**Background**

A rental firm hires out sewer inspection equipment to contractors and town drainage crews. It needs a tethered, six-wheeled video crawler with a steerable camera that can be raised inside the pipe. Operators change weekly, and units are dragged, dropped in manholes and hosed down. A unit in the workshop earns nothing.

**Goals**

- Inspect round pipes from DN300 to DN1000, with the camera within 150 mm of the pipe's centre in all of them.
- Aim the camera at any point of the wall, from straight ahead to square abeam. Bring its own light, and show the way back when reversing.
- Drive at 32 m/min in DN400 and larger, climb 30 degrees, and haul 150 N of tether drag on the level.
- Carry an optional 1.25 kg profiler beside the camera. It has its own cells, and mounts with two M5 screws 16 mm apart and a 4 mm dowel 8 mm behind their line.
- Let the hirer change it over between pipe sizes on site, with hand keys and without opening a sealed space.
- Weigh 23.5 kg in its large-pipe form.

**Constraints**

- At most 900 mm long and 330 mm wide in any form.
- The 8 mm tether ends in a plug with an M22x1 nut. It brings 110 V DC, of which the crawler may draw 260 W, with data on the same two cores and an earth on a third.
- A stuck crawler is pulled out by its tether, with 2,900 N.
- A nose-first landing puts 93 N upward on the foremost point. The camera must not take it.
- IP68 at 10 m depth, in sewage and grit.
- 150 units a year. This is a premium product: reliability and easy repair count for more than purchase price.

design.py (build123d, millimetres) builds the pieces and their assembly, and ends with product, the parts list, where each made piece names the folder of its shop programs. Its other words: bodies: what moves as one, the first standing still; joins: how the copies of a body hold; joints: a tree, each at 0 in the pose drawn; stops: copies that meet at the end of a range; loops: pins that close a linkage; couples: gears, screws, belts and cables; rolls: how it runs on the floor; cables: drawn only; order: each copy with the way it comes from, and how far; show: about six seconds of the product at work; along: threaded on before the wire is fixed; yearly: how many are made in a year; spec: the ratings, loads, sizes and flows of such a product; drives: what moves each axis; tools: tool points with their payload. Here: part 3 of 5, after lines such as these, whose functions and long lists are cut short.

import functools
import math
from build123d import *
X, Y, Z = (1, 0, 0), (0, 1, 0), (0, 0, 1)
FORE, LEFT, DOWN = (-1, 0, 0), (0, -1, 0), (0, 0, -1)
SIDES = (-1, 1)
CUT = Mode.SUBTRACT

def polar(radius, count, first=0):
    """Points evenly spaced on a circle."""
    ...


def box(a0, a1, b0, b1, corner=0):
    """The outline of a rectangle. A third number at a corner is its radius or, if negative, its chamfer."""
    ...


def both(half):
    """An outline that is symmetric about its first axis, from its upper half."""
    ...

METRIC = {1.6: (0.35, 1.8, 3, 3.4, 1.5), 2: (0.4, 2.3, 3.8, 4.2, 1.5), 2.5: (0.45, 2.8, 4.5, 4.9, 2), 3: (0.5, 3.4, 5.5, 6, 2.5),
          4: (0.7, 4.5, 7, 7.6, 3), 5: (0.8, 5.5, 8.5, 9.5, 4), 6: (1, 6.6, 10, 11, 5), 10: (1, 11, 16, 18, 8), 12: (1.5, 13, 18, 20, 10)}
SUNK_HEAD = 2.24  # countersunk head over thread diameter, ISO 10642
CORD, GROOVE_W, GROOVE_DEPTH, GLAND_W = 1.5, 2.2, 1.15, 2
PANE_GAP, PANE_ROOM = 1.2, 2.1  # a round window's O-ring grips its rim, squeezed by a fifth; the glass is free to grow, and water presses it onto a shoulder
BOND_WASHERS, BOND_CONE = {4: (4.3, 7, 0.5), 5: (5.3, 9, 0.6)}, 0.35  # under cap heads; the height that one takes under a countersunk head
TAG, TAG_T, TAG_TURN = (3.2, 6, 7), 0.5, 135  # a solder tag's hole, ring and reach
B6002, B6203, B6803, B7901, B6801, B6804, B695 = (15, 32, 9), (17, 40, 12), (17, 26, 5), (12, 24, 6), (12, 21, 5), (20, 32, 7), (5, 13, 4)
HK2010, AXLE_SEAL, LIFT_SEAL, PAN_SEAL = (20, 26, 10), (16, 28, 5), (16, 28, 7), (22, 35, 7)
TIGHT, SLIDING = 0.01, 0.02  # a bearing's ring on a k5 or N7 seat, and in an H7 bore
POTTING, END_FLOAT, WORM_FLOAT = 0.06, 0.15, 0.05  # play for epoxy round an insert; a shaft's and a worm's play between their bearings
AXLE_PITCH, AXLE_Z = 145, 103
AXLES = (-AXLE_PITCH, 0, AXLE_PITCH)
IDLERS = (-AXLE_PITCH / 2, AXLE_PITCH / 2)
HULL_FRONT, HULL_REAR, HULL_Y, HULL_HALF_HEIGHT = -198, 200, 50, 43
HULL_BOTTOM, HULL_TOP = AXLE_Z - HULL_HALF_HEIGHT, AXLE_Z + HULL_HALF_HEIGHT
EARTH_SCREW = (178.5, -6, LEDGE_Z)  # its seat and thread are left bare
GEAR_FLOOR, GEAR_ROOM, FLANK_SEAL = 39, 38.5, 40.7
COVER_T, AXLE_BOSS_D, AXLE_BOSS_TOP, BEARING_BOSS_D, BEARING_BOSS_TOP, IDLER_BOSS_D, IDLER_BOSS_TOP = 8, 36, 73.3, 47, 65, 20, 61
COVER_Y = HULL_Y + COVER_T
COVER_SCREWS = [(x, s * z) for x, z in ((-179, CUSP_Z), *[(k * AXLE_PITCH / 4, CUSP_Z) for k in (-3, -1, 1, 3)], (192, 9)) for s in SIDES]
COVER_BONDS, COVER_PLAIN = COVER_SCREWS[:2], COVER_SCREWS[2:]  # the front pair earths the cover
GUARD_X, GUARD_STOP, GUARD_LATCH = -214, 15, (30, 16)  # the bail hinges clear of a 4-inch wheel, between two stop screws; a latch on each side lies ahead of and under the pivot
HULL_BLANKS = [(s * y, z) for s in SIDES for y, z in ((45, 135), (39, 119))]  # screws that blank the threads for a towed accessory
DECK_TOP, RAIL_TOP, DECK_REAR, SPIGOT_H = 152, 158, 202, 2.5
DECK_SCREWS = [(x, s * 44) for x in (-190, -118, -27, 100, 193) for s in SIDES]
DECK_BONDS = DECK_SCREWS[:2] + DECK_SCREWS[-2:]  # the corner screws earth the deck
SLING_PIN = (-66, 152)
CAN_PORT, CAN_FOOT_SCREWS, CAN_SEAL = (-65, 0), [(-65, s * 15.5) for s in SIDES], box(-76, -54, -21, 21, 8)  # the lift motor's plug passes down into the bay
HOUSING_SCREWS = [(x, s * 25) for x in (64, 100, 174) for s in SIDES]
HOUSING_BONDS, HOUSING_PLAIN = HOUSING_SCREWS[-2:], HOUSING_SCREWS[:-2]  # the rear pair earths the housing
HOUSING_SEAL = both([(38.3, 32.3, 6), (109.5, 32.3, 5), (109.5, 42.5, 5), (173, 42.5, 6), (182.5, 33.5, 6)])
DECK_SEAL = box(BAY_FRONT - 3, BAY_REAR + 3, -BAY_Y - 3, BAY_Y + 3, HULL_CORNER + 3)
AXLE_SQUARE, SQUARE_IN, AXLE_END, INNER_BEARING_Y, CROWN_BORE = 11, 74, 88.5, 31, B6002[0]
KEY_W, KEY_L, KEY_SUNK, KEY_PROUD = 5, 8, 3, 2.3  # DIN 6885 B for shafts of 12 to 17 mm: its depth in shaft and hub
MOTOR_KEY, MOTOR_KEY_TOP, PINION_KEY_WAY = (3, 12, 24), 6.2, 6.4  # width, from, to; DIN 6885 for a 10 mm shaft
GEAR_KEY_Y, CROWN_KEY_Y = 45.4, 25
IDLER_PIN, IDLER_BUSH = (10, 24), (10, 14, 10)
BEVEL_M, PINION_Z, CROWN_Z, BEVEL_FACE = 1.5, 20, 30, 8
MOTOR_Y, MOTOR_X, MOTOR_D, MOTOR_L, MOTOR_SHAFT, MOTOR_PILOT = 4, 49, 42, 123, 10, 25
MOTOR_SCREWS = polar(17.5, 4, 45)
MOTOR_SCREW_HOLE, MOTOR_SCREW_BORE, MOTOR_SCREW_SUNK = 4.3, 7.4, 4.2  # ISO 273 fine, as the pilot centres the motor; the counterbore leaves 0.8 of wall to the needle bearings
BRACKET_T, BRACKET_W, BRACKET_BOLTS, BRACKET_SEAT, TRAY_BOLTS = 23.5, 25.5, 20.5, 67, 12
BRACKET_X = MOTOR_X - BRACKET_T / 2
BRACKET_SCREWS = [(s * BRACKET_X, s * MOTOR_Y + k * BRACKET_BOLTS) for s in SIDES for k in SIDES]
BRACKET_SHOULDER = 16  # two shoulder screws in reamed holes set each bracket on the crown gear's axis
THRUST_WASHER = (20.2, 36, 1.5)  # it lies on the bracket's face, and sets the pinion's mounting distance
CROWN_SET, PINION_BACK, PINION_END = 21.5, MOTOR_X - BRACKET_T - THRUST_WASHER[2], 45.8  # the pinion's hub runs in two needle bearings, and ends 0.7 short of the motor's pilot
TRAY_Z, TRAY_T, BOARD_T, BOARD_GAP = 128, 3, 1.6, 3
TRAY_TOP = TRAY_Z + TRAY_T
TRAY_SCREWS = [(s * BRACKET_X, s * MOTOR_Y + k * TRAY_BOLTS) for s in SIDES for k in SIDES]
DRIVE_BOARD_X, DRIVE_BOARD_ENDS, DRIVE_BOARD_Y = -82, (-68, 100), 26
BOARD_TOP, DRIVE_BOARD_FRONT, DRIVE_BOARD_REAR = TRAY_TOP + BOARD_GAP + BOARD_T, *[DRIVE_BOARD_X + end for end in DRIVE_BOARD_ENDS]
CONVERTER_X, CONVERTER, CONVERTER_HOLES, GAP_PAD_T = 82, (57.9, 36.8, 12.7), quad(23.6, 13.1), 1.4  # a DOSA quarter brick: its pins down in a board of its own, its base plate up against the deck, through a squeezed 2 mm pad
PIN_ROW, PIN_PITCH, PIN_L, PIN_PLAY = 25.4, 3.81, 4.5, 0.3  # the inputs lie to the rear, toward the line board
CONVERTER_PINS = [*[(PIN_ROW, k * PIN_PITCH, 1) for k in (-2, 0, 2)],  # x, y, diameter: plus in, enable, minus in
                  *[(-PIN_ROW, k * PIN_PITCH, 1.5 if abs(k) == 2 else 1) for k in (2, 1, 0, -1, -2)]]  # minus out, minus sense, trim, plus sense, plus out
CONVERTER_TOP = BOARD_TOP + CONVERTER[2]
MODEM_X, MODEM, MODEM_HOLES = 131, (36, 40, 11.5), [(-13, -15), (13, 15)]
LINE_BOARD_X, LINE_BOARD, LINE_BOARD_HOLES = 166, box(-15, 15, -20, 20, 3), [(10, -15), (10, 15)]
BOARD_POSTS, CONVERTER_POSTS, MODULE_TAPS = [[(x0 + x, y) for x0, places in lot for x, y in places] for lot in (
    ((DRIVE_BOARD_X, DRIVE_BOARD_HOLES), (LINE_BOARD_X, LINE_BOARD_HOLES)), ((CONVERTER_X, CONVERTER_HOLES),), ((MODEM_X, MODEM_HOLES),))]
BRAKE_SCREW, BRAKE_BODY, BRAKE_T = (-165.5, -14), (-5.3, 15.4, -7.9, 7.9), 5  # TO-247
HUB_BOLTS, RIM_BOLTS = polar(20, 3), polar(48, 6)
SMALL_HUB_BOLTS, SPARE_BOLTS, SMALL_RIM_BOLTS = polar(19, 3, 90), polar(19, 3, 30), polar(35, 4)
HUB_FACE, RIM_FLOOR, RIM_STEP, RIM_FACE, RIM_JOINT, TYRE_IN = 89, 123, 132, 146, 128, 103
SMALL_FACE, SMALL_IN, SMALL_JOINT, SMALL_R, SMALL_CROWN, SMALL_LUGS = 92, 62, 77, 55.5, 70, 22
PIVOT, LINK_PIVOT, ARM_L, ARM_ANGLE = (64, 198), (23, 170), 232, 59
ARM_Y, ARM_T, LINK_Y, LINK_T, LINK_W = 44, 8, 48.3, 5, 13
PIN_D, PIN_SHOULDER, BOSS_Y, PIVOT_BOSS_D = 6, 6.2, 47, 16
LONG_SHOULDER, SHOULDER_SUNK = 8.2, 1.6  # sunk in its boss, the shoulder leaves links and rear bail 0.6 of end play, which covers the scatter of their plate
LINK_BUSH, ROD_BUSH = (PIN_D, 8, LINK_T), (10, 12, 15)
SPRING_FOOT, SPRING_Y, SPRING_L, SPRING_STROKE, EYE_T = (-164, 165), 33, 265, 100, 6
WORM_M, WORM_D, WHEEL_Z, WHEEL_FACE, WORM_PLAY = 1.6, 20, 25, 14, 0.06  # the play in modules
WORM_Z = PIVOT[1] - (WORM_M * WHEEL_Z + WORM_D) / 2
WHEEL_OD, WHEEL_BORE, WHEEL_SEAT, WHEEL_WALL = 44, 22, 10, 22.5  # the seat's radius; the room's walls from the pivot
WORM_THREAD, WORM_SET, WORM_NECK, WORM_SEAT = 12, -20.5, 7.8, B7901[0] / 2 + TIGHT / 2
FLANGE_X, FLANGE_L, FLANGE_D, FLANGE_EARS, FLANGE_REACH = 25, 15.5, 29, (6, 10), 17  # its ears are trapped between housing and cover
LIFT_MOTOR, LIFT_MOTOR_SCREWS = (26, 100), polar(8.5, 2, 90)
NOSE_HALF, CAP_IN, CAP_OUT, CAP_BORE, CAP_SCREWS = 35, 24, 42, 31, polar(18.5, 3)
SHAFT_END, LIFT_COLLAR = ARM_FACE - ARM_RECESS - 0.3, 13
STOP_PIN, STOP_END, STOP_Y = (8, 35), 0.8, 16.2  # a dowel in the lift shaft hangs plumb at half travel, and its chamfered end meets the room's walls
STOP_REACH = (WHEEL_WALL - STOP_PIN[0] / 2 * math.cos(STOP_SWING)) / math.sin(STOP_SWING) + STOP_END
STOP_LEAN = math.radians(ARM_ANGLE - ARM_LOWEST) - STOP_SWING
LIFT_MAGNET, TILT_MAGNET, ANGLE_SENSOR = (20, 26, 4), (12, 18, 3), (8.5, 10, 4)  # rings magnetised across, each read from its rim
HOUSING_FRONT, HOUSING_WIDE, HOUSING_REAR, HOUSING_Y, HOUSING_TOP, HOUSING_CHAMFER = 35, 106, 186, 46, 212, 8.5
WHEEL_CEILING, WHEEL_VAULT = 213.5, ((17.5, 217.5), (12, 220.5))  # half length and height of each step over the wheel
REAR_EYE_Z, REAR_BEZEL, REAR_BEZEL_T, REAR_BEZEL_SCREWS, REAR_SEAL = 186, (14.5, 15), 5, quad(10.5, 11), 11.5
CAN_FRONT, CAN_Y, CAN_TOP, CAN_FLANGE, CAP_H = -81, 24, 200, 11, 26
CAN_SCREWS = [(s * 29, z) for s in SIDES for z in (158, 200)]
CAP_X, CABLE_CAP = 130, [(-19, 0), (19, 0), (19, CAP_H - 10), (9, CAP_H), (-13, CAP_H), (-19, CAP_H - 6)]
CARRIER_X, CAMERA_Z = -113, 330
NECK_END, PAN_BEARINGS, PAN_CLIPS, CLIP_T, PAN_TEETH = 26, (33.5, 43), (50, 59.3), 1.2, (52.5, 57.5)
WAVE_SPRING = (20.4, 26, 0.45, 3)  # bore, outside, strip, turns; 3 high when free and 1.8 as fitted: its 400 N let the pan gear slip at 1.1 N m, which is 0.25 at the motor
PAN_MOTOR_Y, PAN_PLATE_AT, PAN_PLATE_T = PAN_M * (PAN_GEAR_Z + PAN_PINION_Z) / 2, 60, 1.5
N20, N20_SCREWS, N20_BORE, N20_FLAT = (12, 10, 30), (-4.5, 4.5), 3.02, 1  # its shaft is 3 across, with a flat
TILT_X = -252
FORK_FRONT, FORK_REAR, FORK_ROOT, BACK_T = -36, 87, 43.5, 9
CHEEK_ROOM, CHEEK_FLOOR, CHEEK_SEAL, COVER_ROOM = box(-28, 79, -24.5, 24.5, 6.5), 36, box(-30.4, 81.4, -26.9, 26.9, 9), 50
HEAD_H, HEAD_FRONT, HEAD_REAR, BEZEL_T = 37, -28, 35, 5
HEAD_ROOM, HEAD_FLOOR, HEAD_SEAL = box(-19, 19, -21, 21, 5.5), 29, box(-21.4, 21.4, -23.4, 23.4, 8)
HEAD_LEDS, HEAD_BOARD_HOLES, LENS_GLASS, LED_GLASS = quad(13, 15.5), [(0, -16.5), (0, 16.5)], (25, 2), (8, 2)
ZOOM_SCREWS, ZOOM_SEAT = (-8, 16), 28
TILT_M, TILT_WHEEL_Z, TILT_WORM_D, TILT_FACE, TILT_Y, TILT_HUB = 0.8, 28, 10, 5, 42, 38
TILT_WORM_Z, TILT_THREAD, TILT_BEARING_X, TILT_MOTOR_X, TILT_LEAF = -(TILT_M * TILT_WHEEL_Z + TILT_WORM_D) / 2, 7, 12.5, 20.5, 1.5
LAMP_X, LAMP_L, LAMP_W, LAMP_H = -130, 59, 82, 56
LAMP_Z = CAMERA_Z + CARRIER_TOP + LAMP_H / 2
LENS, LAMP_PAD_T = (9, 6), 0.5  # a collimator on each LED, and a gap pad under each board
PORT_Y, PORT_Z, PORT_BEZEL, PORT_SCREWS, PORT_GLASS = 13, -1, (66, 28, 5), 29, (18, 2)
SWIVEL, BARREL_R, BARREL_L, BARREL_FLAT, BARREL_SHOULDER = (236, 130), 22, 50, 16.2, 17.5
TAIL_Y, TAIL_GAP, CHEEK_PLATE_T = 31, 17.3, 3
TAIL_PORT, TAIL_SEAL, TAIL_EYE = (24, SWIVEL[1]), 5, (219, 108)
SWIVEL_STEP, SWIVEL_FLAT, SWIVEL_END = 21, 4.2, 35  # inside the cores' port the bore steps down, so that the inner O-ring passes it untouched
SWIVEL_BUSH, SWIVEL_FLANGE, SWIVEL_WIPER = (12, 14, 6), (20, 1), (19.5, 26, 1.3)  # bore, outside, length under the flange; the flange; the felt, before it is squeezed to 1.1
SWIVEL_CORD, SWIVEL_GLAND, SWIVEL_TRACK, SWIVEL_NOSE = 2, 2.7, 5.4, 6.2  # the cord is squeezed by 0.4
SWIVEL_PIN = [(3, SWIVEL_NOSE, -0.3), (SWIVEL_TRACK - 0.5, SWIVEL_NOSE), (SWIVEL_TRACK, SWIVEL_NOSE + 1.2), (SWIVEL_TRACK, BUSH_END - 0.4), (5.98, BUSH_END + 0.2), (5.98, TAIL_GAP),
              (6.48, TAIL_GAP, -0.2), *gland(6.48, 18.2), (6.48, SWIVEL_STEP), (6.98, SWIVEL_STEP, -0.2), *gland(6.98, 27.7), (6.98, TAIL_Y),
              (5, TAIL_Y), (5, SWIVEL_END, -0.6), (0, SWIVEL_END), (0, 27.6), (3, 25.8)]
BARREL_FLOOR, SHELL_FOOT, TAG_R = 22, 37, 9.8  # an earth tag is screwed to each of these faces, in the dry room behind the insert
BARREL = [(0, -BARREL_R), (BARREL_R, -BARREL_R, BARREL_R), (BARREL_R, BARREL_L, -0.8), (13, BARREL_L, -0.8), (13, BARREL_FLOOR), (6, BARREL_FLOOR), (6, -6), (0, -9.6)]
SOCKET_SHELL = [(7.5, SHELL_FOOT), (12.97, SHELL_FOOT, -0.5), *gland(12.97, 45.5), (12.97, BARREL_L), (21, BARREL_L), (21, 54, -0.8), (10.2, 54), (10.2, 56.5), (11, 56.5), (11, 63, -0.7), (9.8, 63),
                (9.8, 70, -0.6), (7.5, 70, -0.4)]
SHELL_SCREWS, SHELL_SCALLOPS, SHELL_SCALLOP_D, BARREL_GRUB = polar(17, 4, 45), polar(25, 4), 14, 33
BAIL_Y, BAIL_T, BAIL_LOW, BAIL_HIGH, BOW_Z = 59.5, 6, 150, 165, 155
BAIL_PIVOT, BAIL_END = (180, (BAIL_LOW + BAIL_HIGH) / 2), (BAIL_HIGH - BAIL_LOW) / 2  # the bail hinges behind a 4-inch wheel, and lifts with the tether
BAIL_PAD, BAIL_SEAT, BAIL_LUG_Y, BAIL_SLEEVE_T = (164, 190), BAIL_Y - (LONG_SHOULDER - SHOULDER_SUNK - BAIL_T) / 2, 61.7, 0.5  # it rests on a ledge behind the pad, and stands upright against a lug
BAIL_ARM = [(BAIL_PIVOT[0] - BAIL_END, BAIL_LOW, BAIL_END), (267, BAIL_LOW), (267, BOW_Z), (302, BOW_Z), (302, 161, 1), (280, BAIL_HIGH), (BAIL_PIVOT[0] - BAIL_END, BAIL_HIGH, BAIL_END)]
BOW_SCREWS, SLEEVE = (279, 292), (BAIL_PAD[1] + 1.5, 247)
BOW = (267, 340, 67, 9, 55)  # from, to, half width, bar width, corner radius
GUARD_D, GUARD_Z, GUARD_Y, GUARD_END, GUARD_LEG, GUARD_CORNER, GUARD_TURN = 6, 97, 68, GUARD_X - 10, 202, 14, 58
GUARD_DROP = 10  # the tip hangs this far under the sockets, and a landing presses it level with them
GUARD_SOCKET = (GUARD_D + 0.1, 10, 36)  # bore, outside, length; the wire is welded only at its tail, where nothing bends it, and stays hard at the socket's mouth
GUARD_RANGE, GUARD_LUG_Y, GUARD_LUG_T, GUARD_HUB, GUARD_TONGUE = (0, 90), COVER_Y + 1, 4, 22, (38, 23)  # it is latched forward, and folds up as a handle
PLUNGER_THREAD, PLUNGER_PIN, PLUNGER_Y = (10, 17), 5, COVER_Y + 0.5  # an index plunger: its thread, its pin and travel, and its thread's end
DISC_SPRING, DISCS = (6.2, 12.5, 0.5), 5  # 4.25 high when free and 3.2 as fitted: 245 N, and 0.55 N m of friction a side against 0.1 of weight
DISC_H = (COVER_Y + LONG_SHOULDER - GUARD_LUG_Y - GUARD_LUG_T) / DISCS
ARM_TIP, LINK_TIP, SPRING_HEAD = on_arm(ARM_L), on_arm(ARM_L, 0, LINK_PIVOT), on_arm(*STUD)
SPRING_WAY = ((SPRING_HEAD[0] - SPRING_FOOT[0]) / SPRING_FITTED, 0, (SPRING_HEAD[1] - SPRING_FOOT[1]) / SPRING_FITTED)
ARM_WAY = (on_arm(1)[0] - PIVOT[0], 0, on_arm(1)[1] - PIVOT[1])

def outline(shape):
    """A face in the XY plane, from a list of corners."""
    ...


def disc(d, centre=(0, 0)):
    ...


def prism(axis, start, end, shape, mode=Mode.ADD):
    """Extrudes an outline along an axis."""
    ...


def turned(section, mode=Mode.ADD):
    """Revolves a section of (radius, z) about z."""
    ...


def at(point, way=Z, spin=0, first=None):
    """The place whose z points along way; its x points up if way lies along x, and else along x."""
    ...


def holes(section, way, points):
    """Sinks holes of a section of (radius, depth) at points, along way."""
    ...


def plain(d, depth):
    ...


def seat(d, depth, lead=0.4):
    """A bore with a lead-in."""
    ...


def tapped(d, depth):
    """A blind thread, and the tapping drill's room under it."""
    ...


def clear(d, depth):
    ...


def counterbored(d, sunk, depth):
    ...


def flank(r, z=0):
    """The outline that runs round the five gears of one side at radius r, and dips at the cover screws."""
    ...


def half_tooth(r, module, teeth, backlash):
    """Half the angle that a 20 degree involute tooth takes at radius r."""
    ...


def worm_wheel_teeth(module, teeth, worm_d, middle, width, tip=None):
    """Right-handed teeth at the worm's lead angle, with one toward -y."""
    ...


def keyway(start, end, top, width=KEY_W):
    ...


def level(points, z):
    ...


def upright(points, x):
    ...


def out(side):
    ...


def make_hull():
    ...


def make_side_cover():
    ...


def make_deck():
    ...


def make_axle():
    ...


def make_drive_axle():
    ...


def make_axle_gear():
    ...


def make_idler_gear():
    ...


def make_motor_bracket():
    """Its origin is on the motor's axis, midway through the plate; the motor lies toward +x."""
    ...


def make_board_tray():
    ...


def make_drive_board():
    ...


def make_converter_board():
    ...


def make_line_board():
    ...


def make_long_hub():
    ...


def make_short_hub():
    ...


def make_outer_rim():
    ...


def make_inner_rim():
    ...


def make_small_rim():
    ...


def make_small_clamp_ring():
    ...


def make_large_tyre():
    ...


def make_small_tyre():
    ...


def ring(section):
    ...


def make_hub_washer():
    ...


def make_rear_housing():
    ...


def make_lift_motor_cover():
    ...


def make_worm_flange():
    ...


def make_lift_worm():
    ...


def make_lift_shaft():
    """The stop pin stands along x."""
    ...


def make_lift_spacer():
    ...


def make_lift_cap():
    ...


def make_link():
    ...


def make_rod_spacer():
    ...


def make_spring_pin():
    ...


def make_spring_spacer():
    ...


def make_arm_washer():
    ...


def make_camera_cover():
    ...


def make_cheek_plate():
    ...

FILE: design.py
def make_swivel_pin():
    with BuildPart() as pin:
        turned(SWIVEL_PIN)
        prism(Z, TAIL_Y, SWIVEL_END, box(-7, -SWIVEL_FLAT, -5, 5), CUT)
        holes(plain(5, 6), FORE, [(7, 0, TAIL_PORT[0])])
        holes(tapped(3, 4.8), DOWN, [(0, 0, SWIVEL_END)])  # for a puller; a screw keeps it clean
    return pin.part


def make_swivel_barrel():
    with BuildPart() as barrel:
        turned(BARREL)
        for s in SIDES:
            prism(Y, s * BARREL_FLAT, s * (BARREL_R + 1), box(-BARREL_R, BARREL_R, -BARREL_R, BARREL_SHOULDER), CUT)
            holes(tapped(3, 6), out(-s), [(0, s * BARREL_R, BARREL_GRUB)])
            sunk = SWIVEL_BUSH[2] + SWIVEL_GLAND
            holes([*seat(SWIVEL_BUSH[1], sunk), (SWIVEL_TRACK + 0.2, sunk), (SWIVEL_TRACK + 0.2, BARREL_FLAT)], out(-s), [(0, s * BARREL_FLAT, 0)])
        holes(tapped(3, 5.5), DOWN, [(TAG_R, 0, BARREL_FLOOR)])
        holes(tapped(3, 7), DOWN, level(SHELL_SCREWS, BARREL_L))
    return barrel.part


def make_socket_shell():
    with BuildPart() as shell:
        turned(SOCKET_SHELL)
        holes(clear(3, 4), Z, level(SHELL_SCREWS, BARREL_L))
        holes(tapped(3, 5.5), Z, [(-TAG_R, 0, SHELL_FOOT)])
        for centre in SHELL_SCALLOPS:
            prism(Z, BARREL_L, BARREL_L + 4, disc(SHELL_SCALLOP_D, centre), CUT)
        for turn in (0, 105, -105):
            prism(Z, 66, 70, Rot(0, 0, turn) * outline(box(6, 11, -1.6, 1.6)), CUT)  # the plug's locating notches
    return shell.part


def make_bail_arm():
    with BuildPart() as arm:
        prism(Z, 0, BAIL_T, BAIL_ARM)
        holes(plain(PIN_D + 0.1, BAIL_T), Z, level([BAIL_PIVOT], 0))
        holes(plain(3, 11), Y, [(x, BOW_Z, BAIL_T / 2) for x in BOW_SCREWS])
    return arm.part


BOW_OUTLINE = both([(BOW[1] - BOW[3], BOW[2] - BOW[3], BOW[4] - BOW[3]), (BOW[0], BOW[2] - BOW[3]), (BOW[0], BOW[2]), (BOW[1], BOW[2], BOW[4])])
BOW_HOLES = [(x, s * (BAIL_Y + BAIL_T / 2)) for x in BOW_SCREWS for s in SIDES]


def make_rear_bail():
    with BuildPart() as bow:
        prism(Z, 0, BAIL_T, BOW_OUTLINE)
        holes(clear(3, BAIL_T), Z, level(BOW_HOLES, 0))
    return bow.part


GUARD_BOW = GUARD_CORNER + (GUARD_Y - GUARD_CORNER) / math.cos(math.radians(GUARD_TURN))
GUARD_TIP = GUARD_END - GUARD_LEG - GUARD_BOW + (GUARD_BOW - GUARD_CORNER) * math.sin(math.radians(GUARD_TURN))


def make_front_bail():
    with BuildPart() as guard:
        with BuildLine() as path:
            run = Line((GUARD_END, -GUARD_Y), (GUARD_END - GUARD_LEG, -GUARD_Y))
            for radius, angle in ((GUARD_CORNER, GUARD_TURN), (GUARD_BOW, 180 - 2 * GUARD_TURN), (GUARD_CORNER, GUARD_TURN)):
                run = JernArc(run @ 1, run % 1, radius, -angle)
            Line(run @ 1, (GUARD_END, GUARD_Y))
        with BuildSketch(Plane((GUARD_END, -GUARD_Y, 0), z_dir=FORE)):
            Circle(GUARD_D / 2)
        sweep(path=path.line)
    return guard.part


BAIL_SOCKET = [(GUARD_SOCKET[0] / 2, 0), (GUARD_SOCKET[1] / 2, 0, -0.4), (GUARD_SOCKET[1] / 2, GUARD_SOCKET[2], -0.8), (GUARD_SOCKET[0] / 2, GUARD_SOCKET[2], -0.3)]


def make_bail_socket():
    return ring(BAIL_SOCKET)


def make_bail_lug():
    """Its origin is on the pivot. The tongue carries the wire's socket, and its two edges meet the heads of the stop screws."""
    head, (reach, depth) = METRIC[4][2] / 2, GUARD_TONGUE
    with BuildPart() as lug:
        prism(Z, 0, GUARD_LUG_T, [(-head, -head), (-reach, -head, 1), (-reach, -depth, 6), (-head, -depth, 2)])
        prism(Z, 0, GUARD_LUG_T, disc(GUARD_HUB))
        fillet([e for e in lug.edges().filter_by(Axis.Z) if e.center().X < 0 and abs(math.hypot(e.center().X, e.center().Y) - GUARD_HUB / 2) < 1e-3], 0.5)
        holes(plain(PIN_D + 0.1, GUARD_LUG_T), Z, [(0, 0, 0)])
        holes(plain(PLUNGER_PIN + 0.1, GUARD_LUG_T), Z, [(-GUARD_LATCH[0], -GUARD_LATCH[1], 0)])
    return lug.part


# Bought parts

def hex_socket(key, top, depth):
    prism(Z, top - depth, top, polar(key / math.sqrt(3), 6), CUT)


@functools.cache
def cap_screw(d, length):
    with BuildPart() as screw:
        turned([(0, -length), (d / 2, -length), (d / 2, 0), (METRIC[d][2] / 2, 0), (METRIC[d][2] / 2, d, -d / 10), (0, d)])
        hex_socket(METRIC[d][4], d, 0.55 * d)
    return screw.part


@functools.cache
def sunk_screw(d, length):
    head = SUNK_HEAD * d / 2
    with BuildPart() as screw:
        turned([(0, -length), (d / 2, -length), (d / 2, d / 2 - head), (head, 0), (0, 0)])
        hex_socket({3: 2, 4: 2.5, 6: 4}[d], 0, 0.4 * d)
    return screw.part


@functools.cache
def button_screw(length, d=3):
    with BuildPart() as screw:
        turned([(0, -length), (d / 2, -length), (d / 2, 0), (0.95 * d, 0), (0.95 * d, 0.55 * d, 0.47 * d), (0, 0.55 * d)])
        hex_socket({3: 2, 4: 2.5}[d], 0.55 * d, 0.37 * d)
    return screw.part


@functools.cache
def set_screw(d, length):
    with BuildPart() as screw:
        turned([(0, -length), (d / 2, -length, -d / 6), (d / 2, 0), (0, 0)])
        hex_socket(METRIC[d][4] - 1, 0, 0.45 * d)
    return screw.part


@functools.cache
def shoulder_screw(length):
    """ISO 7379; the shoulder's end lies on z = 0."""
    with BuildPart() as screw:
        turned([(0, -9.5), (2.5, -9.5), (2.5, 0), (2.98, 0), (2.98, length), (5, length), (5, length + 4.5, -0.5), (0, length + 4.5)])
        hex_socket(3, length + 4.5, 2.5)
    return screw.part


def disc_spring(size, height):
    """As fitted, with its outer edge on z = 0."""
    bore, outside, thick = size
    return ring([(outside / 2, 0), (outside / 2, thick), (bore / 2, height), (bore / 2, height - thick)])


def make_wave_spring():
    """One strip in nested turns of three waves, which press into gear and circlip; the turns are drawn a little apart"""
    (bore, outside, strip, turns), pressed, apart = WAVE_SPRING, 0.2, 0.03
    wave = PAN_CLIPS[1] - PAN_TEETH[1] + 2 * pressed - turns * strip - (turns - 1) * apart
    lifts = [wave * (1 - math.sin(math.radians(45 * k))) / 2 + k // 24 * (strip + apart) - pressed for k in range(24 * turns)]
    sections = [(Rot(0, 0, 15 * k - 30) * (Plane.XZ * outline(box(bore / 2, outside / 2, z, z + strip)))).outer_wire() for k, z in enumerate(lifts)]
    with BuildPart() as spring:
        add(Solid.make_loft(sections, True))
    return spring.part


@functools.cache
def tube(bore, outside, length):
    return ring(box(bore / 2, outside / 2, 0, length))


@functools.cache
def inner_ring(size):
    r, race = size[0] / 2, size[0] / 2 + 0.16 * (size[1] - size[0])
    return ring([(r, 0, -0.3), (race, 0), (race, size[2]), (r, size[2], -0.3)])


@functools.cache
def outer_ring(size):
    r, race = size[1] / 2, size[0] / 2 + 0.16 * (size[1] - size[0]) + 0.3
    return ring([(race, 0), (r, 0, -0.3), (r, size[2], -0.3), (race, size[2])])


@functools.cache
def shaft_seal(size):
    """Its back lies on z = 0, and its lip faces +z."""
    r, big, w = size[0] / 2, size[1] / 2, size[2]
    return ring([(r + 0.6, 0), (big, 0), (big, w), (big - 1.5, w), (big - 1.5, 1.5), (r + 1.8, 1.5), (r + 1.8, w - 0.7), (r + 0.6, w - 0.7), (r, w - 1.7), (r + 0.6, w - 3.2)])


@functools.cache
def duo_seal(size):
    """Two sprung lips, back to back: one holds the fill gas in, the other the water out."""
    r, big, w = size[0] / 2, size[1] / 2, size[2] / 2
    return ring([(a, w + b) for a, b in both([(big, w), (big - 1.5, w), (big - 1.5, 0.8), (r + 1.8, 0.8), (r + 1.8, w - 0.4), (r + 0.6, w - 0.4), (r, w - 1.2), (r + 0.6, 0.8)])])


@functools.cache
def o_ring(bore, thick=CORD):
    with BuildPart() as rubber:
        Torus((bore + thick) / 2, thick / 2)
    return rubber.part


def cord(path):
    line = outline(path).outer_wire()
    with BuildPart() as rubber:
        sweep(Plane(line @ 0, z_dir=line % 0) * disc(CORD), line)
    return rubber.part


def slab(shape, thick):
    with BuildPart() as piece:
        prism(Z, 0, thick, shape)
    return piece.part


def make_key():
    """Its underside lies on x = 0."""
    with BuildPart() as key:
        prism(X, 0, KEY_W, box(-KEY_W / 2, KEY_W / 2, -KEY_L / 2, KEY_L / 2))
    return key.part


def make_circlip():
    with BuildPart() as clip:
        turned(box(9.5, 11.8, 0, CLIP_T))
        prism(Z, 0, CLIP_T, box(0, 13, -1, 1), CUT)
    return clip.part


def make_link_bush():
    return ring([(PIN_D / 2 + 0.02, -1), (6, -1), (6, 0), (LINK_BUSH[1] / 2, 0), (LINK_BUSH[1] / 2, LINK_T), (PIN_D / 2 + 0.02, LINK_T)])


def make_swivel_bush():
    """The flange's underside lies on z = 0."""
    (bore, outside, length), (flange, thick) = SWIVEL_BUSH, SWIVEL_FLANGE
    return ring([(bore / 2 + 0.01, -length), (outside / 2, -length), (outside / 2, 0), (flange / 2, 0), (flange / 2, thick), (bore / 2 + 0.01, thick)])


def bevel_teeth(teeth, mate, bore, hub, heel=3.5):
    """A straight bevel gear whose cones meet at the origin, with a tooth on x; its back cone runs heel under the pitch circle."""
    cone, reach = math.atan2(teeth, mate), BEVEL_M * math.hypot(teeth, mate) / 2
    small, virtual = 1 - BEVEL_FACE / reach, teeth / math.cos(cone)

    def on_back(height, scale=1):
        return scale * (reach * math.sin(cone) + height * math.cos(cone)), scale * (reach * math.cos(cone) - height * math.sin(cone))

    turned([(bore / 2, on_back(-2.6, small)[1]), on_back(-2.6, small), on_back(BEVEL_M, small), on_back(BEVEL_M), on_back(-heel), (hub[0][0], on_back(-heel)[1]), *hub, (bore / 2, hub[-1][1])])
    side = []
    for height in (-1.25 * BEVEL_M, -0.6 * BEVEL_M, 0, 0.6 * BEVEL_M, 1.2 * BEVEL_M):
        r = BEVEL_M * virtual / 2 + height
        gap = math.pi / virtual - half_tooth(r, BEVEL_M, virtual, 0.15)
        side.append((r * math.cos(gap) - BEVEL_M * virtual / 2, r * math.sin(gap)))
    ends = [Wire.make_polygon([(on_back(h, scale)[0], w * scale, on_back(h, scale)[1]) for h, w in both(side)]) for scale in (small - 0.03, 1.03)]
    gap = Solid.make_loft(ends, True)
    add([Rot(0, 0, 360 * (k + 0.5) / teeth) * gap for k in range(teeth)], mode=CUT)


def make_crown_gear():
    lip = INNER_BEARING_Y - MOTOR_Y
    with BuildPart() as gear:
        bevel_teeth(CROWN_Z, PINION_Z, CROWN_BORE + 0.02, [(15, lip - 2.6), (9.4, lip - 2.6), (9.4, lip)])
        keyway(0, lip, CROWN_BORE / 2 + KEY_PROUD)
        holes(plain(3, 6), FORE, [(15, 0, CROWN_SET)])
    return gear.part


def make_bevel_pinion():
    journal, heel = (HK2010[0] - TIGHT) / 2, (PINION_BACK - BEVEL_M * CROWN_Z / 2) / math.sin(math.atan2(PINION_Z, CROWN_Z))
    with BuildPart() as gear:
        bevel_teeth(PINION_Z, CROWN_Z, MOTOR_SHAFT + 0.04, [(journal, PINION_END, -0.5)], heel)
        keyway(0, PINION_END, PINION_KEY_WAY, MOTOR_KEY[0])
    return gear.part


def make_lift_wheel():
    """A stock wheel, hobbed to wrap its worm; under the throat its flanks are drawn as a helical gear's"""
    with BuildPart() as wheel:
        worm_wheel_teeth(WORM_M, WHEEL_Z, WORM_D, 0, WHEEL_FACE, WHEEL_OD / 2)
        turned(disc(WORM_D - 2 * WORM_M, (PIVOT[1] - WORM_Z, 0)), CUT)
        holes(plain(WHEEL_BORE, WHEEL_FACE), Z, [(0, 0, -WHEEL_FACE / 2)])
    return wheel.part


def motor_shaft(d, start, length, flat):
    with BuildPart() as shaft:
        turned([(0, start), (d / 2, start), (d / 2, length, -0.3), (0, length)])
        prism(Z, 4, length, box(flat, d, -d, d), CUT)
    return shaft.part


def make_drive_motor_shaft():
    """It is sold with its key."""
    width, start, end = MOTOR_KEY
    with BuildPart() as shaft:
        turned([(0, -10), (MOTOR_SHAFT / 2, -10), (MOTOR_SHAFT / 2, 26, -0.3), (0, 26)])
        prism(Z, start, end, box(0, MOTOR_KEY_TOP, -width / 2, width / 2))
    return shaft.part


def make_drive_motor():
    r = MOTOR_D / 2
    with BuildPart() as motor:
        turned([(5.05, 2.5), (MOTOR_PILOT / 2, 2.5), (MOTOR_PILOT / 2, 0), (r, 0, -0.5), (r, -52, -0.8), (r - 1, -52), (r - 1, 11 - MOTOR_L, 2), (15, 11 - MOTOR_L), (15, -MOTOR_L, 1.5),
                (0, -MOTOR_L), (0, -10), (5.05, -10)])
        holes(plain(4, 8), DOWN, level(MOTOR_SCREWS, 0))
    return motor.part


def make_lift_motor():
    r, length = LIFT_MOTOR[0] / 2, LIFT_MOTOR[1]
    with BuildPart() as motor:
        turned([(3.05, 2), (5.95, 2), (5.95, 0), (r, 0, -0.4), (r, -40), (r - 0.5, -40), (r - 0.5, 9 - length, 1), (r - 4, 9 - length), (r - 4, -length, 1), (0, -length), (0, -6), (3.05, -6)])
        holes(plain(2.5, 5.5), DOWN, level(LIFT_MOTOR_SCREWS, 0))
    return motor.part


def make_micro_motor():
    wide, thick, length = N20
    with BuildPart() as motor:
        prism(Z, -9, 0, box(-wide / 2, wide / 2, -thick / 2, thick / 2, 0.5))
        prism(Z, 6 - length, -9, box(-wide / 2, wide / 2, -thick / 2, thick / 2, 3.5))
        prism(Z, -length, 6 - length, disc(thick - 0.5))
        prism(Z, 0, 0.7, disc(4))
        holes(plain(3.06, 4.7), DOWN, [(0, 0, 0.7)])
        holes(plain(1.6, 3.2), DOWN, [(x, 0, 0) for x in N20_SCREWS])
    return motor.part


def spring_eye(x, way):
    prism(Z, -EYE_T / 2, EYE_T / 2, box(min(x - 6 * way, x + 14 * way), max(x - 6 * way, x + 14 * way), -6, 6, 5.9))
    prism(X, x + 9 * way, x + 16 * way, disc(10))
    holes(plain(PIN_D + 0.1, EYE_T), Z, [(x, 0, -EYE_T / 2)])


def make_gas_spring_tube():
    with BuildPart() as spring:
        revolve(outline([(16, 0), (22, 0), (22, 3.1), (146, 3.1), (146, 7.5, 1.5), (16, 7.5, 3)]), Axis.X)
        spring_eye(0, 1)
    return spring.part


def make_gas_spring_rod():
    with BuildPart() as spring:
        prism(X, 24 + SPRING_STROKE, SPRING_L - 16, disc(6))
        spring_eye(SPRING_L, -1)
    return spring.part


def make_cable_gland():
    with BuildPart() as fitting:
        turned([(3.6, -7), (6, -7), (6, 0), (7.5, 0), (7.5, 17), (6.5, 21), (3.6, 21)])
        for start, end in ((0, 4), (7, 16)):
            prism(Z, start, end, Face(outline([(*p, 1.5) for p in polar(10, 6, 30)]).outer_wire(), [disc(12).outer_wire()]))
    return fitting.part


def make_fill_valve():
    with BuildPart() as valve:
        turned([(0, -7), (3, -7), (3, 0), (3.5, 0), (3.5, 7), (4.5, 7), (4.5, 15, 1.5), (0, 15)])
        prism(Z, 0, 2.5, polar(5.7, 6))
    return valve.part


def make_power_converter():
    """Its pin face lies on z = 0, and has four M3 inserts."""
    length, width, height = CONVERTER
    with BuildPart() as brick:
        prism(Z, 0, height, box(-length / 2, length / 2, -width / 2, width / 2, 2))
        holes(plain(3, height), Z, level(CONVERTER_HOLES, 0))
        for x, y, d in CONVERTER_PINS:
            prism(Z, -PIN_L, 0, disc(d, (x, y)))
    return brick.part


def module(size, places):
    with BuildPart() as unit:
        prism(Z, 0, size[2], box(-size[0] / 2, size[0] / 2, -size[1] / 2, size[1] / 2, 2))
        holes(counterbored(3, size[2] - 5, size[2]), DOWN, level(places, size[2]))
    return unit.part


def make_brake_resistor():
    with BuildPart() as resistor:
        prism(Z, 0, BRAKE_T, box(*BRAKE_BODY))
        holes(plain(3.6, BRAKE_T), Z, [(0, 0, 0)])
    return resistor.part


def make_earth_terminal():
    with BuildPart() as terminal:
        prism(Z, 0, 0.75, disc(8))
        prism(Z, 0, 0.75, box(-1.4, 1.4, 0, 7))
        prism(Y, 6.2, 15, disc(3.3, (0, 1.65)))
        holes(plain(4.3, 0.75), Z, [(0, 0, 0)])
    return terminal.part


def make_bond_cone():
    """As pressed flat under a countersunk M4 head, whose top lies on z = 0."""
    rim, hole, head = 4, METRIC[4][1] / 2, SUNK_HEAD * 4 / 2
    return ring([(rim, rim - head), (rim, rim - head - BOND_CONE), (hole, hole - head - BOND_CONE), (hole, hole - head)])


def make_earth_tag():
    hole, outside, reach = TAG
    with BuildPart() as tag:
        prism(Z, 0, TAG_T, disc(outside))
        prism(Z, 0, TAG_T, box(0, reach, -1.4, 1.4, 1))
        holes(plain(hole, TAG_T), Z, [(0, 0, 0)])
    return tag.part


def gap_pad(shape, places, wire):
    with BuildPart() as pad:
        prism(Z, 0, LAMP_PAD_T, shape)
        holes(plain(2.4, LAMP_PAD_T), Z, level(places, 0))
        holes(plain(6, LAMP_PAD_T), Z, level([wire], 0))
    return pad.part


def make_lamp_lens():
    """It stands on the board, over its LED."""
    d, height = LENS
    return ring([(2.6, 0), (3.2, 0), (d / 2, height - 1), (d / 2, height), (0, height), (0, 2.8), (2.6, 2.8)])


def make_plunger_body():
    """The hexagon's underside lies on z = 0."""
    d, length = PLUNGER_THREAD
    with BuildPart() as body:
        turned([(0, -length), (d / 2, -length, -0.6), (d / 2, 0), (0, 0)])
        prism(Z, 0, 6, polar(7.5, 6))
        holes(plain(PLUNGER_PIN + 0.06, length + 6), DOWN, [(0, 0, 6)])
    return body.part


def make_plunger():
    r, tip = PLUNGER_PIN / 2, -PLUNGER_THREAD[1] - PLUNGER_PIN
    return ring([(0, tip), (r, tip, -0.4), (r, 6.3), (6.5, 6.3), (6.5, 13, 5), (10.5, 18, 1.5), (10.5, 26.3, 5), (0, 26.3)])


def make_zoom_block():
    with BuildPart() as block:
        prism(X, -19, HEAD_FLOOR - 1, box(-13, 13, -21, 17, 2))
        prism(X, HEAD_FRONT - 2, -19, disc(22))
        holes(plain(2.5, 6.5), Z, [(x, 0, -21) for x in ZOOM_SCREWS])
    return block.part


def make_tether_insert():
    with BuildPart() as insert:
        prism(Z, 44, 58, disc(15 - POTTING))
        for pin in polar(3.8, 4, 45):
            prism(Z, 58, 66, disc(1.6, pin))
    return insert.part


def make_bail_sleeve():
    with BuildPart() as sleeve:
        prism(X, *SLEEVE, box(BAIL_LOW - BAIL_SLEEVE_T, BAIL_HIGH + BAIL_SLEEVE_T, -BAIL_SLEEVE_T, BAIL_T + BAIL_SLEEVE_T, BAIL_SLEEVE_T))
        prism(X, *SLEEVE, box(BAIL_LOW, BAIL_HIGH, 0, BAIL_T), CUT)
    return sleeve.part


# Places

def side(s, x, z, spin=0):
    """The place of a shaft across the robot; the right side is the left turned half round."""
    return at((x, 0, z), out(s), spin, (-s, 0, 0))


def ahead(distance, y=0, z=0):
    """A point ahead of the carrier's face, beside the pan axis."""
    return CARRIER_X - distance, y, CAMERA_Z + z


def up(z):
    return Pos(0, 0, z)


FLIP = Rot(180, 0, 0)
STATIONS = [(s, x) for s in SIDES for x in AXLES]
WHEELS = [side(s, x, AXLE_Z, 90) for s, x in STATIONS]
LARGE, SMALL = [w for w, (s, x) in zip(WHEELS, STATIONS) if x], [w for w, (s, x) in zip(WHEELS, STATIONS) if not x]
IDLER_PLACES = [side(s, x, AXLE_Z) for s in SIDES for x in IDLERS]
COVERS = [at((0, 0, AXLE_Z), out(s)) for s in SIDES]
MOTORS = [at((s * MOTOR_X, s * MOTOR_Y, AXLE_Z), (-s, 0, 0)) for s in SIDES]
PINIONS = [at((0, s * MOTOR_Y, AXLE_Z), (s, 0, 0)) for s in SIDES]
BRACKETS = [Pos(s * BRACKET_X, s * MOTOR_Y, AXLE_Z) * Rot(0, 0, 90 - 90 * s) for s in SIDES]
LIFT, LIFT_SHAFT_AT = side(1, *PIVOT), side(1, *PIVOT, math.degrees(STOP_LEAN) - 90)
STOP_WAY = (-math.sin(STOP_LEAN), 0, -math.cos(STOP_LEAN))
CAPS = [at((PIVOT[0], 0, PIVOT[1]), out(s)) for s in SIDES]
WORM, FLANGE = at((PIVOT[0], 0, WORM_Z), X), at((FLANGE_X, 0, WORM_Z), X)
ARMS = at((PIVOT[0], 0, PIVOT[1]), (ARM_WAY[2], 0, -ARM_WAY[0]), first=ARM_WAY)
TIPS, STUDS = [[side(s, *p) for s in SIDES] for p in (ARM_TIP, SPRING_HEAD)]
LINKS = [at((LINK_PIVOT[0], s * LINK_Y, LINK_PIVOT[1]), out(s), first=ARM_WAY) for s in SIDES]
SPRINGS = [at((SPRING_FOOT[0], s * SPRING_Y, SPRING_FOOT[1]), Y, first=SPRING_WAY) for s in SIDES]
CABLE_CAP_AT, REAR_EYE = Pos(CAP_X, 0, HOUSING_TOP), at((HOUSING_REAR - REAR_BEZEL_T, 0, REAR_EYE_Z), X)
CARRIER, PAN, PAN_FLAT = Pos(ahead(0)), at(ahead(0), FORE), at(ahead(0), FORE, first=Y)
PAN_MOTOR = at(ahead(PAN_PLATE_AT + PAN_PLATE_T, PAN_MOTOR_Y), X)
CAMERA, CHEEKS = Pos(TILT_X, 0, CAMERA_Z), [at((TILT_X, 0, CAMERA_Z), out(s)) for s in SIDES]
BACK = at((TILT_X + FORK_REAR, 0, CAMERA_Z), X, first=Y)
TILT_WORM_AT = (TILT_X, -TILT_Y, CAMERA_Z + TILT_WORM_Z)
TILT_WORM_PLACE = at(TILT_WORM_AT, X)
TILT_MOTOR = at((TILT_X + TILT_MOTOR_X, *TILT_WORM_AT[1:]), FORE)
FACE = at((TILT_X + HEAD_FRONT, 0, CAMERA_Z), FORE, first=Y)
HEAD_PANES = FACE * up(BEZEL_T - PANE_ROOM)
LAMP_FRONT, LAMP_REAR = at((LAMP_X, 0, LAMP_Z), FORE, first=Y), at((LAMP_X + LAMP_L, 0, LAMP_Z + PORT_Z), X, first=Y)
BARREL_AT, SWIVEL_PINS = at((SWIVEL[0], 0, SWIVEL[1]), X), [at((SWIVEL[0], 0, SWIVEL[1]), out(s), first=FORE) for s in SIDES]
TAGS = [BARREL_AT * at((TAG_R, 0, BARREL_FLOOR), Z, TAG_TURN), BARREL_AT * at((-TAG_R, 0, SHELL_FOOT), DOWN, TAG_TURN, FORE)]
BAIL_ARMS = [at((0, y, 0), LEFT) for y in (-BAIL_Y, BAIL_Y + BAIL_T)]

GUARD_LEAN = math.asin(GUARD_DROP / (GUARD_END - GUARD_TIP))
GUARD_BACK = (math.cos(GUARD_LEAN), 0, math.sin(GUARD_LEAN))  # the way back along the front bail's legs
GUARD_AT = at((GUARD_END, 0, GUARD_Z), (-GUARD_BACK[2], 0, GUARD_BACK[0]), first=GUARD_BACK) * Pos(-GUARD_END, 0, 0)
LATCHES = [(GUARD_X - GUARD_LATCH[0], s * (PLUNGER_Y - PLUNGER_THREAD[1]), AXLE_Z - GUARD_LATCH[1]) for s in SIDES]
LIFT_SENSOR = (PIVOT[0] + WHEEL_WALL - ANGLE_SENSOR[0], -LIFT_COLLAR - LIFT_MAGNET[2] / 2 + 2)  # its face toward the magnet, and its middle
SEAL_AXIS = GROOVE_DEPTH / 2  # an O-ring lies midway between its groove's floor and the face that it seals

if __name__ == "__main__":
    cover, plain_axle, drive_axle, key, gear, idler = make_side_cover(), make_axle(), make_drive_axle(), make_key(), make_axle_gear(), make_idler_gear()
    crown, pinion, bracket, motor, motor_out = make_crown_gear(), make_bevel_pinion(), make_motor_bracket(), make_drive_motor(), make_drive_motor_shaft()
    long_hub, outer_rim, inner_rim, large_tyre, hub_washer = make_long_hub(), make_outer_rim(), make_inner_rim(), make_large_tyre(), make_hub_washer()
    short_hub, small_rim, small_ring, small_tyre = make_short_hub(), make_small_rim(), make_small_clamp_ring(), make_small_tyre()
    lift_cap, link, link_bush, pivot_screw, arm_washer = make_lift_cap(), make_link(), make_link_bush(), shoulder_screw(LONG_SHOULDER), make_arm_washer()
    rod_spacer, spring_pin, spring_spacer, spring_tube, spring_rod = make_rod_spacer(), make_spring_pin(), make_spring_spacer(), make_gas_spring_tube(), make_gas_spring_rod()
    cable_gland, valve, camera_cover, micro_motor, micro_shaft = make_cable_gland(), make_fill_valve(), make_camera_cover(), make_micro_motor(), motor_shaft(3, -4, 9.2, N20_FLAT)
    cheek_plate, swivel_pin, bail_arm, sleeve, lug, bail_spring = make_cheek_plate(), make_swivel_pin(), make_bail_arm(), make_bail_sleeve(), make_bail_lug(), disc_spring(DISC_SPRING, DISC_H)
    flank_cord, cheek_cord, idler_pin = cord(flank(FLANK_SEAL)), cord(CHEEK_SEAL), slab(disc(IDLER_PIN[0]), IDLER_PIN[1])
    led_glass, port_glass = slab(disc(LED_GLASS[0]), LED_GLASS[1]), slab(disc(PORT_GLASS[0]), PORT_GLASS[1])
    lens, circlip, bond_cone, earth_tag = make_lamp_lens(), make_circlip(), make_bond_cone(), make_earth_tag()
    swivel_bush, bail_socket, plunger_body, plunger = make_swivel_bush(), make_bail_socket(), make_plunger_body(), make_plunger()
    assembly = Compound(children=[
        Location() * make_hull(),  # Hull-1
        *[at(p, X) * button_screw(5) for p in upright(HULL_BLANKS, HULL_REAR)],  # Blanking screw
        Pos(EARTH_SCREW) * make_earth_terminal(),  # Earth terminal-1
        Pos(EARTH_SCREW) * up(0.75) * cap_screw(4, 6),  # Earth screw-1
        *[c * cover for c in COVERS],  # Side cover
        *[c * up(HULL_Y - SEAL_AXIS) * flank_cord for c in COVERS],  # Side cover O-ring
        *[c * Pos(*p, COVER_Y) * bond_cone for c in COVERS for p in COVER_BONDS],  # Cover bonding washer
        *[c * Pos(*p, COVER_Y) * sunk_screw(4, 16) for c in COVERS for p in COVER_SCREWS],  # Side cover screw
        *[w * up(INNER_BEARING_Y) * inner_ring(B6002) for w in WHEELS],  # Axle bearing inner
        *[w * up(INNER_BEARING_Y) * outer_ring(B6002) for w in WHEELS],  # Axle bearing outer
        *[w * up(HULL_Y) * inner_ring(B6203) for w in WHEELS],  # Wheel bearing inner
        *[w * up(HULL_Y) * outer_ring(B6203) for w in WHEELS],  # Wheel bearing outer
        *[w * up(AXLE_BOSS_TOP - 0.3 - AXLE_SEAL[2]) * facing * shaft_seal(AXLE_SEAL) for w in WHEELS for facing in (FLIP, Location())],  # Axle seal
        *[w * plain_axle for w in LARGE],  # Axle
        *[w * drive_axle for w in SMALL],  # Drive axle
        *[w * Pos(B6203[0] / 2 - KEY_SUNK, 0, GEAR_KEY_Y) * key for w in WHEELS],  # Gear key
        *[w * gear for w in WHEELS],  # Axle gear
        *[p * up(GEAR_FLOOR - 7) * idler_pin for p in IDLER_PLACES],  # Idler pin
        *[p * up(GEAR_FLOOR + 0.8) * tube(IDLER_BUSH[0] + 0.04, *IDLER_BUSH[1:]) for p in IDLER_PLACES],  # Idler bush
        *[p * idler for p in IDLER_PLACES],  # Idler gear
        *[w * Pos(CROWN_BORE / 2 - KEY_SUNK, 0, CROWN_KEY_Y) * key for w in SMALL],  # Crown key
        *[w * up(MOTOR_Y) * crown for w in SMALL],  # Crown gear
        *[w * at((CROWN_BORE / 2 - KEY_SUNK + KEY_W + 5, 0, MOTOR_Y + CROWN_SET), X) * set_screw(3, 5) for w in SMALL],  # Crown set screw
        *[b * bracket for b in BRACKETS],  # Motor bracket
        *[m * motor for m in MOTORS],  # Drive motor
        *[m * motor_out for m in MOTORS],  # Drive motor shaft
        *[m * Pos(*p, BRACKET_T - MOTOR_SCREW_SUNK) * cap_screw(4, 25) for m in MOTORS for p in MOTOR_SCREWS],  # Drive motor screw
        *[p * pinion for p in PINIONS],  # Bevel pinion
        *[p * up(PINION_BACK) * tube(*THRUST_WASHER) for p in PINIONS],  # Pinion thrust washer
        *[p * up(MOTOR_X - BRACKET_T + 0.3 + k * 10.3) * tube(*HK2010) for p in PINIONS for k in (0, 1)],  # Pinion bearing
        *[at((*p, BRACKET_SEAT), DOWN) * tube(6.7, 11, 1) for p in BRACKET_SCREWS],  # Bonded seal
        *[at((*p, BRACKET_SEAT - 1 + BRACKET_SHOULDER), DOWN) * shoulder_screw(BRACKET_SHOULDER) for p in BRACKET_SCREWS],  # Bracket screw
        up(TRAY_Z) * make_board_tray(),  # Board tray-1
        *[Pos(*p, TRAY_TOP) * sunk_screw(3, 8) for p in TRAY_SCREWS],  # Tray screw
        *[Pos(*p, TRAY_TOP) * tube(3.2, 6, BOARD_GAP) for p in BOARD_POSTS + CONVERTER_POSTS],  # Board spacer
        Pos(DRIVE_BOARD_X, 0, TRAY_TOP + BOARD_GAP) * make_drive_board(),  # Drive board-1
        Pos(LINE_BOARD_X, 0, TRAY_TOP + BOARD_GAP) * make_line_board(),  # Line board-1
        *[Pos(*p, TRAY_TOP + BOARD_GAP + BOARD_T) * cap_screw(3, 8) for p in BOARD_POSTS],  # Board screw
        Pos(CONVERTER_X, 0, TRAY_TOP + BOARD_GAP) * make_converter_board(),  # Converter board-1
        Pos(CONVERTER_X, 0, BOARD_TOP) * make_power_converter(),  # Power converter-1
        *[at((*p, TRAY_Z), DOWN) * cap_screw(3, 12) for p in CONVERTER_POSTS],  # Converter screw
        Pos(MODEM_X, 0, TRAY_TOP) * module(MODEM, MODEM_HOLES),  # Modem-1
        *[Pos(*p, TRAY_TOP + 5) * cap_screw(3, 8) for p in MODULE_TAPS],  # Module screw
        Pos(CONVERTER_X, 0, CONVERTER_TOP) * slab(box(-CONVERTER[0] / 2, CONVERTER[0] / 2, -CONVERTER[1] / 2, CONVERTER[1] / 2, 2), GAP_PAD_T),  # Converter pad-1
        up(HULL_TOP - SEAL_AXIS) * cord(DECK_SEAL),  # Deck O-ring-1
        Location() * make_deck(),  # Deck-1
        at((*BRAKE_SCREW, HULL_TOP - SPIGOT_H), DOWN) * make_brake_resistor(),  # Braking resistor-1
        at((*BRAKE_SCREW, HULL_TOP - SPIGOT_H - BRAKE_T), DOWN) * cap_screw(3, 10),  # Braking resistor screw-1
        *[Pos(*p, DECK_TOP) * cap_screw(4, 12) for p in DECK_SCREWS],  # Deck screw
        *[at((*p, DECK_TOP), DOWN) * tube(*BOND_WASHERS[4]) for p in DECK_BONDS],  # Deck bonding washer
        *[side(s, *SLING_PIN) * up(COVER_Y) * tube(5.3, 13, 4) for s in SIDES],  # Sling collar
        *[side(s, *SLING_PIN) * up(COVER_Y + 4) * cap_screw(5, 12) for s in SIDES],  # Sling screw

        *[w * long_hub for w in LARGE],  # Long hub
        *[w * outer_rim for w in LARGE],  # Outer rim
        *[w * inner_rim for w in LARGE],  # Inner rim
        *[w * large_tyre for w in LARGE],  # Large tyre
        *[w * Pos(*p, RIM_STEP) * cap_screw(5, 10) for w in LARGE for p in RIM_BOLTS],  # Rim screw
        *[w * Pos(*p, RIM_FLOOR) * cap_screw(5, 12) for w in LARGE for p in HUB_BOLTS],  # Hub screw
        *[w * up(HUB_FACE) * tube(5.3, 15, 3) for w in LARGE],  # Axle washer
        *[w * up(HUB_FACE + 3) * cap_screw(5, 16) for w in WHEELS],  # Axle screw
        *[w * short_hub for w in SMALL],  # Short hub
        *[w * small_rim for w in SMALL],  # Small rim
        *[w * small_ring for w in SMALL],  # Small clamp ring
        *[w * small_tyre for w in SMALL],  # Small tyre
        *[w * up(HUB_FACE) * hub_washer for w in SMALL],  # Hub washer
        *[w * Pos(*p, SMALL_FACE) * sunk_screw(3, 20) for w in SMALL for p in SMALL_RIM_BOLTS],  # Small rim screw
        *[w * Pos(*p, HUB_FACE) * sunk_screw(3, 12) for w in SMALL for p in SMALL_HUB_BOLTS],  # Small hub screw

        Location() * make_rear_housing(),  # Rear housing-1
        up(DECK_TOP - SEAL_AXIS) * cord(HOUSING_SEAL),  # Housing O-ring-1
        *[at((*p, HULL_TOP), DOWN) * cap_screw(4, 14) for p in HOUSING_SCREWS],  # Housing screw
        *[Pos(*p, HULL_TOP) * tube(*BOND_WASHERS[4]) for p in HOUSING_BONDS],  # Housing bonding washer
        LIFT * make_lift_wheel(),  # Lift wheel-1
        LIFT_SHAFT_AT * make_lift_shaft(),  # Lift shaft-1
        LIFT * up(0.5 - WHEEL_FACE / 2) * tube(2 * WHEEL_SEAT - 0.02, WHEEL_BORE + 0.02, WHEEL_FACE - 1),  # Lift clutch ring-1
        LIFT_SHAFT_AT * at((STOP_REACH, 0, STOP_Y), FORE) * ring([(0, 0), (STOP_PIN[0] / 2, 0, -STOP_END), (STOP_PIN[0] / 2, STOP_PIN[1], -STOP_END), (0, STOP_PIN[1])]),  # Lift stop pin-1
        LIFT * up(-LIFT_COLLAR - LIFT_MAGNET[2]) * tube(LIFT_MAGNET[0] + POTTING, *LIFT_MAGNET[1:]),  # Lift magnet-1
        Pos(*LIFT_SENSOR, PIVOT[1] - 4) * slab(box(0, ANGLE_SENSOR[0], -4, 4, 0.5), WHEEL_CEILING - PIVOT[1] + 4),  # Lift angle sensor-1
        LIFT * make_lift_spacer(),  # Lift spacer-1
        *[c * lift_cap for c in CAPS],  # Lift cap
        *[c * up(CAP_IN) * inner_ring(B6803) for c in CAPS],  # Lift bearing inner
        *[c * up(CAP_IN) * outer_ring(B6803) for c in CAPS],  # Lift bearing outer
        *[c * up(CAP_OUT - 0.5) * FLIP * duo_seal(LIFT_SEAL) for c in CAPS],  # Lift seal
        *[c * up(32) * o_ring(28.5) for c in CAPS],  # Lift cap O-ring
        *[c * Pos(*p, CAP_OUT - 2.7) * cap_screw(2.5, 10) for c in CAPS for p in CAP_SCREWS],  # Lift cap screw
        WORM * make_lift_worm(),  # Lift worm-1
        WORM * up(WHEEL_WALL) * inner_ring(B7901),  # Worm tail bearing inner-1
        WORM * up(WHEEL_WALL) * outer_ring(B7901),  # Worm tail bearing outer-1
        FLANGE * up(FLANGE_L - B7901[2]) * inner_ring(B7901),  # Worm bearing inner-1
        FLANGE * up(FLANGE_L - B7901[2]) * outer_ring(B7901),  # Worm bearing outer-1
        FLANGE * make_worm_flange(),  # Worm flange-1
        *[FLANGE * up(z) * o_ring(26.5) for z in (3, 13.2)],  # Flange O-ring
        FLANGE * make_lift_motor(),  # Lift motor-1
        FLANGE * Rot(0, 0, 180) * motor_shaft(6, -6, 21, 2.5),  # Lift motor shaft-1
        *[FLANGE * Pos(*p, 4) * cap_screw(2.5, 8) for p in LIFT_MOTOR_SCREWS],  # Lift motor screw
        WORM * at((-7.5, 0, WORM_SET), FORE) * set_screw(4, 5),  # Worm set screw-1
        Location() * make_lift_motor_cover(),  # Lift motor cover-1
        *[at(p, FORE) * cap_screw(4, 30) for p in upright(CAN_SCREWS, CAN_FLANGE)],  # Motor cover screw
        up(DECK_TOP - SEAL_AXIS) * cord(CAN_SEAL),  # Motor cover O-ring-1
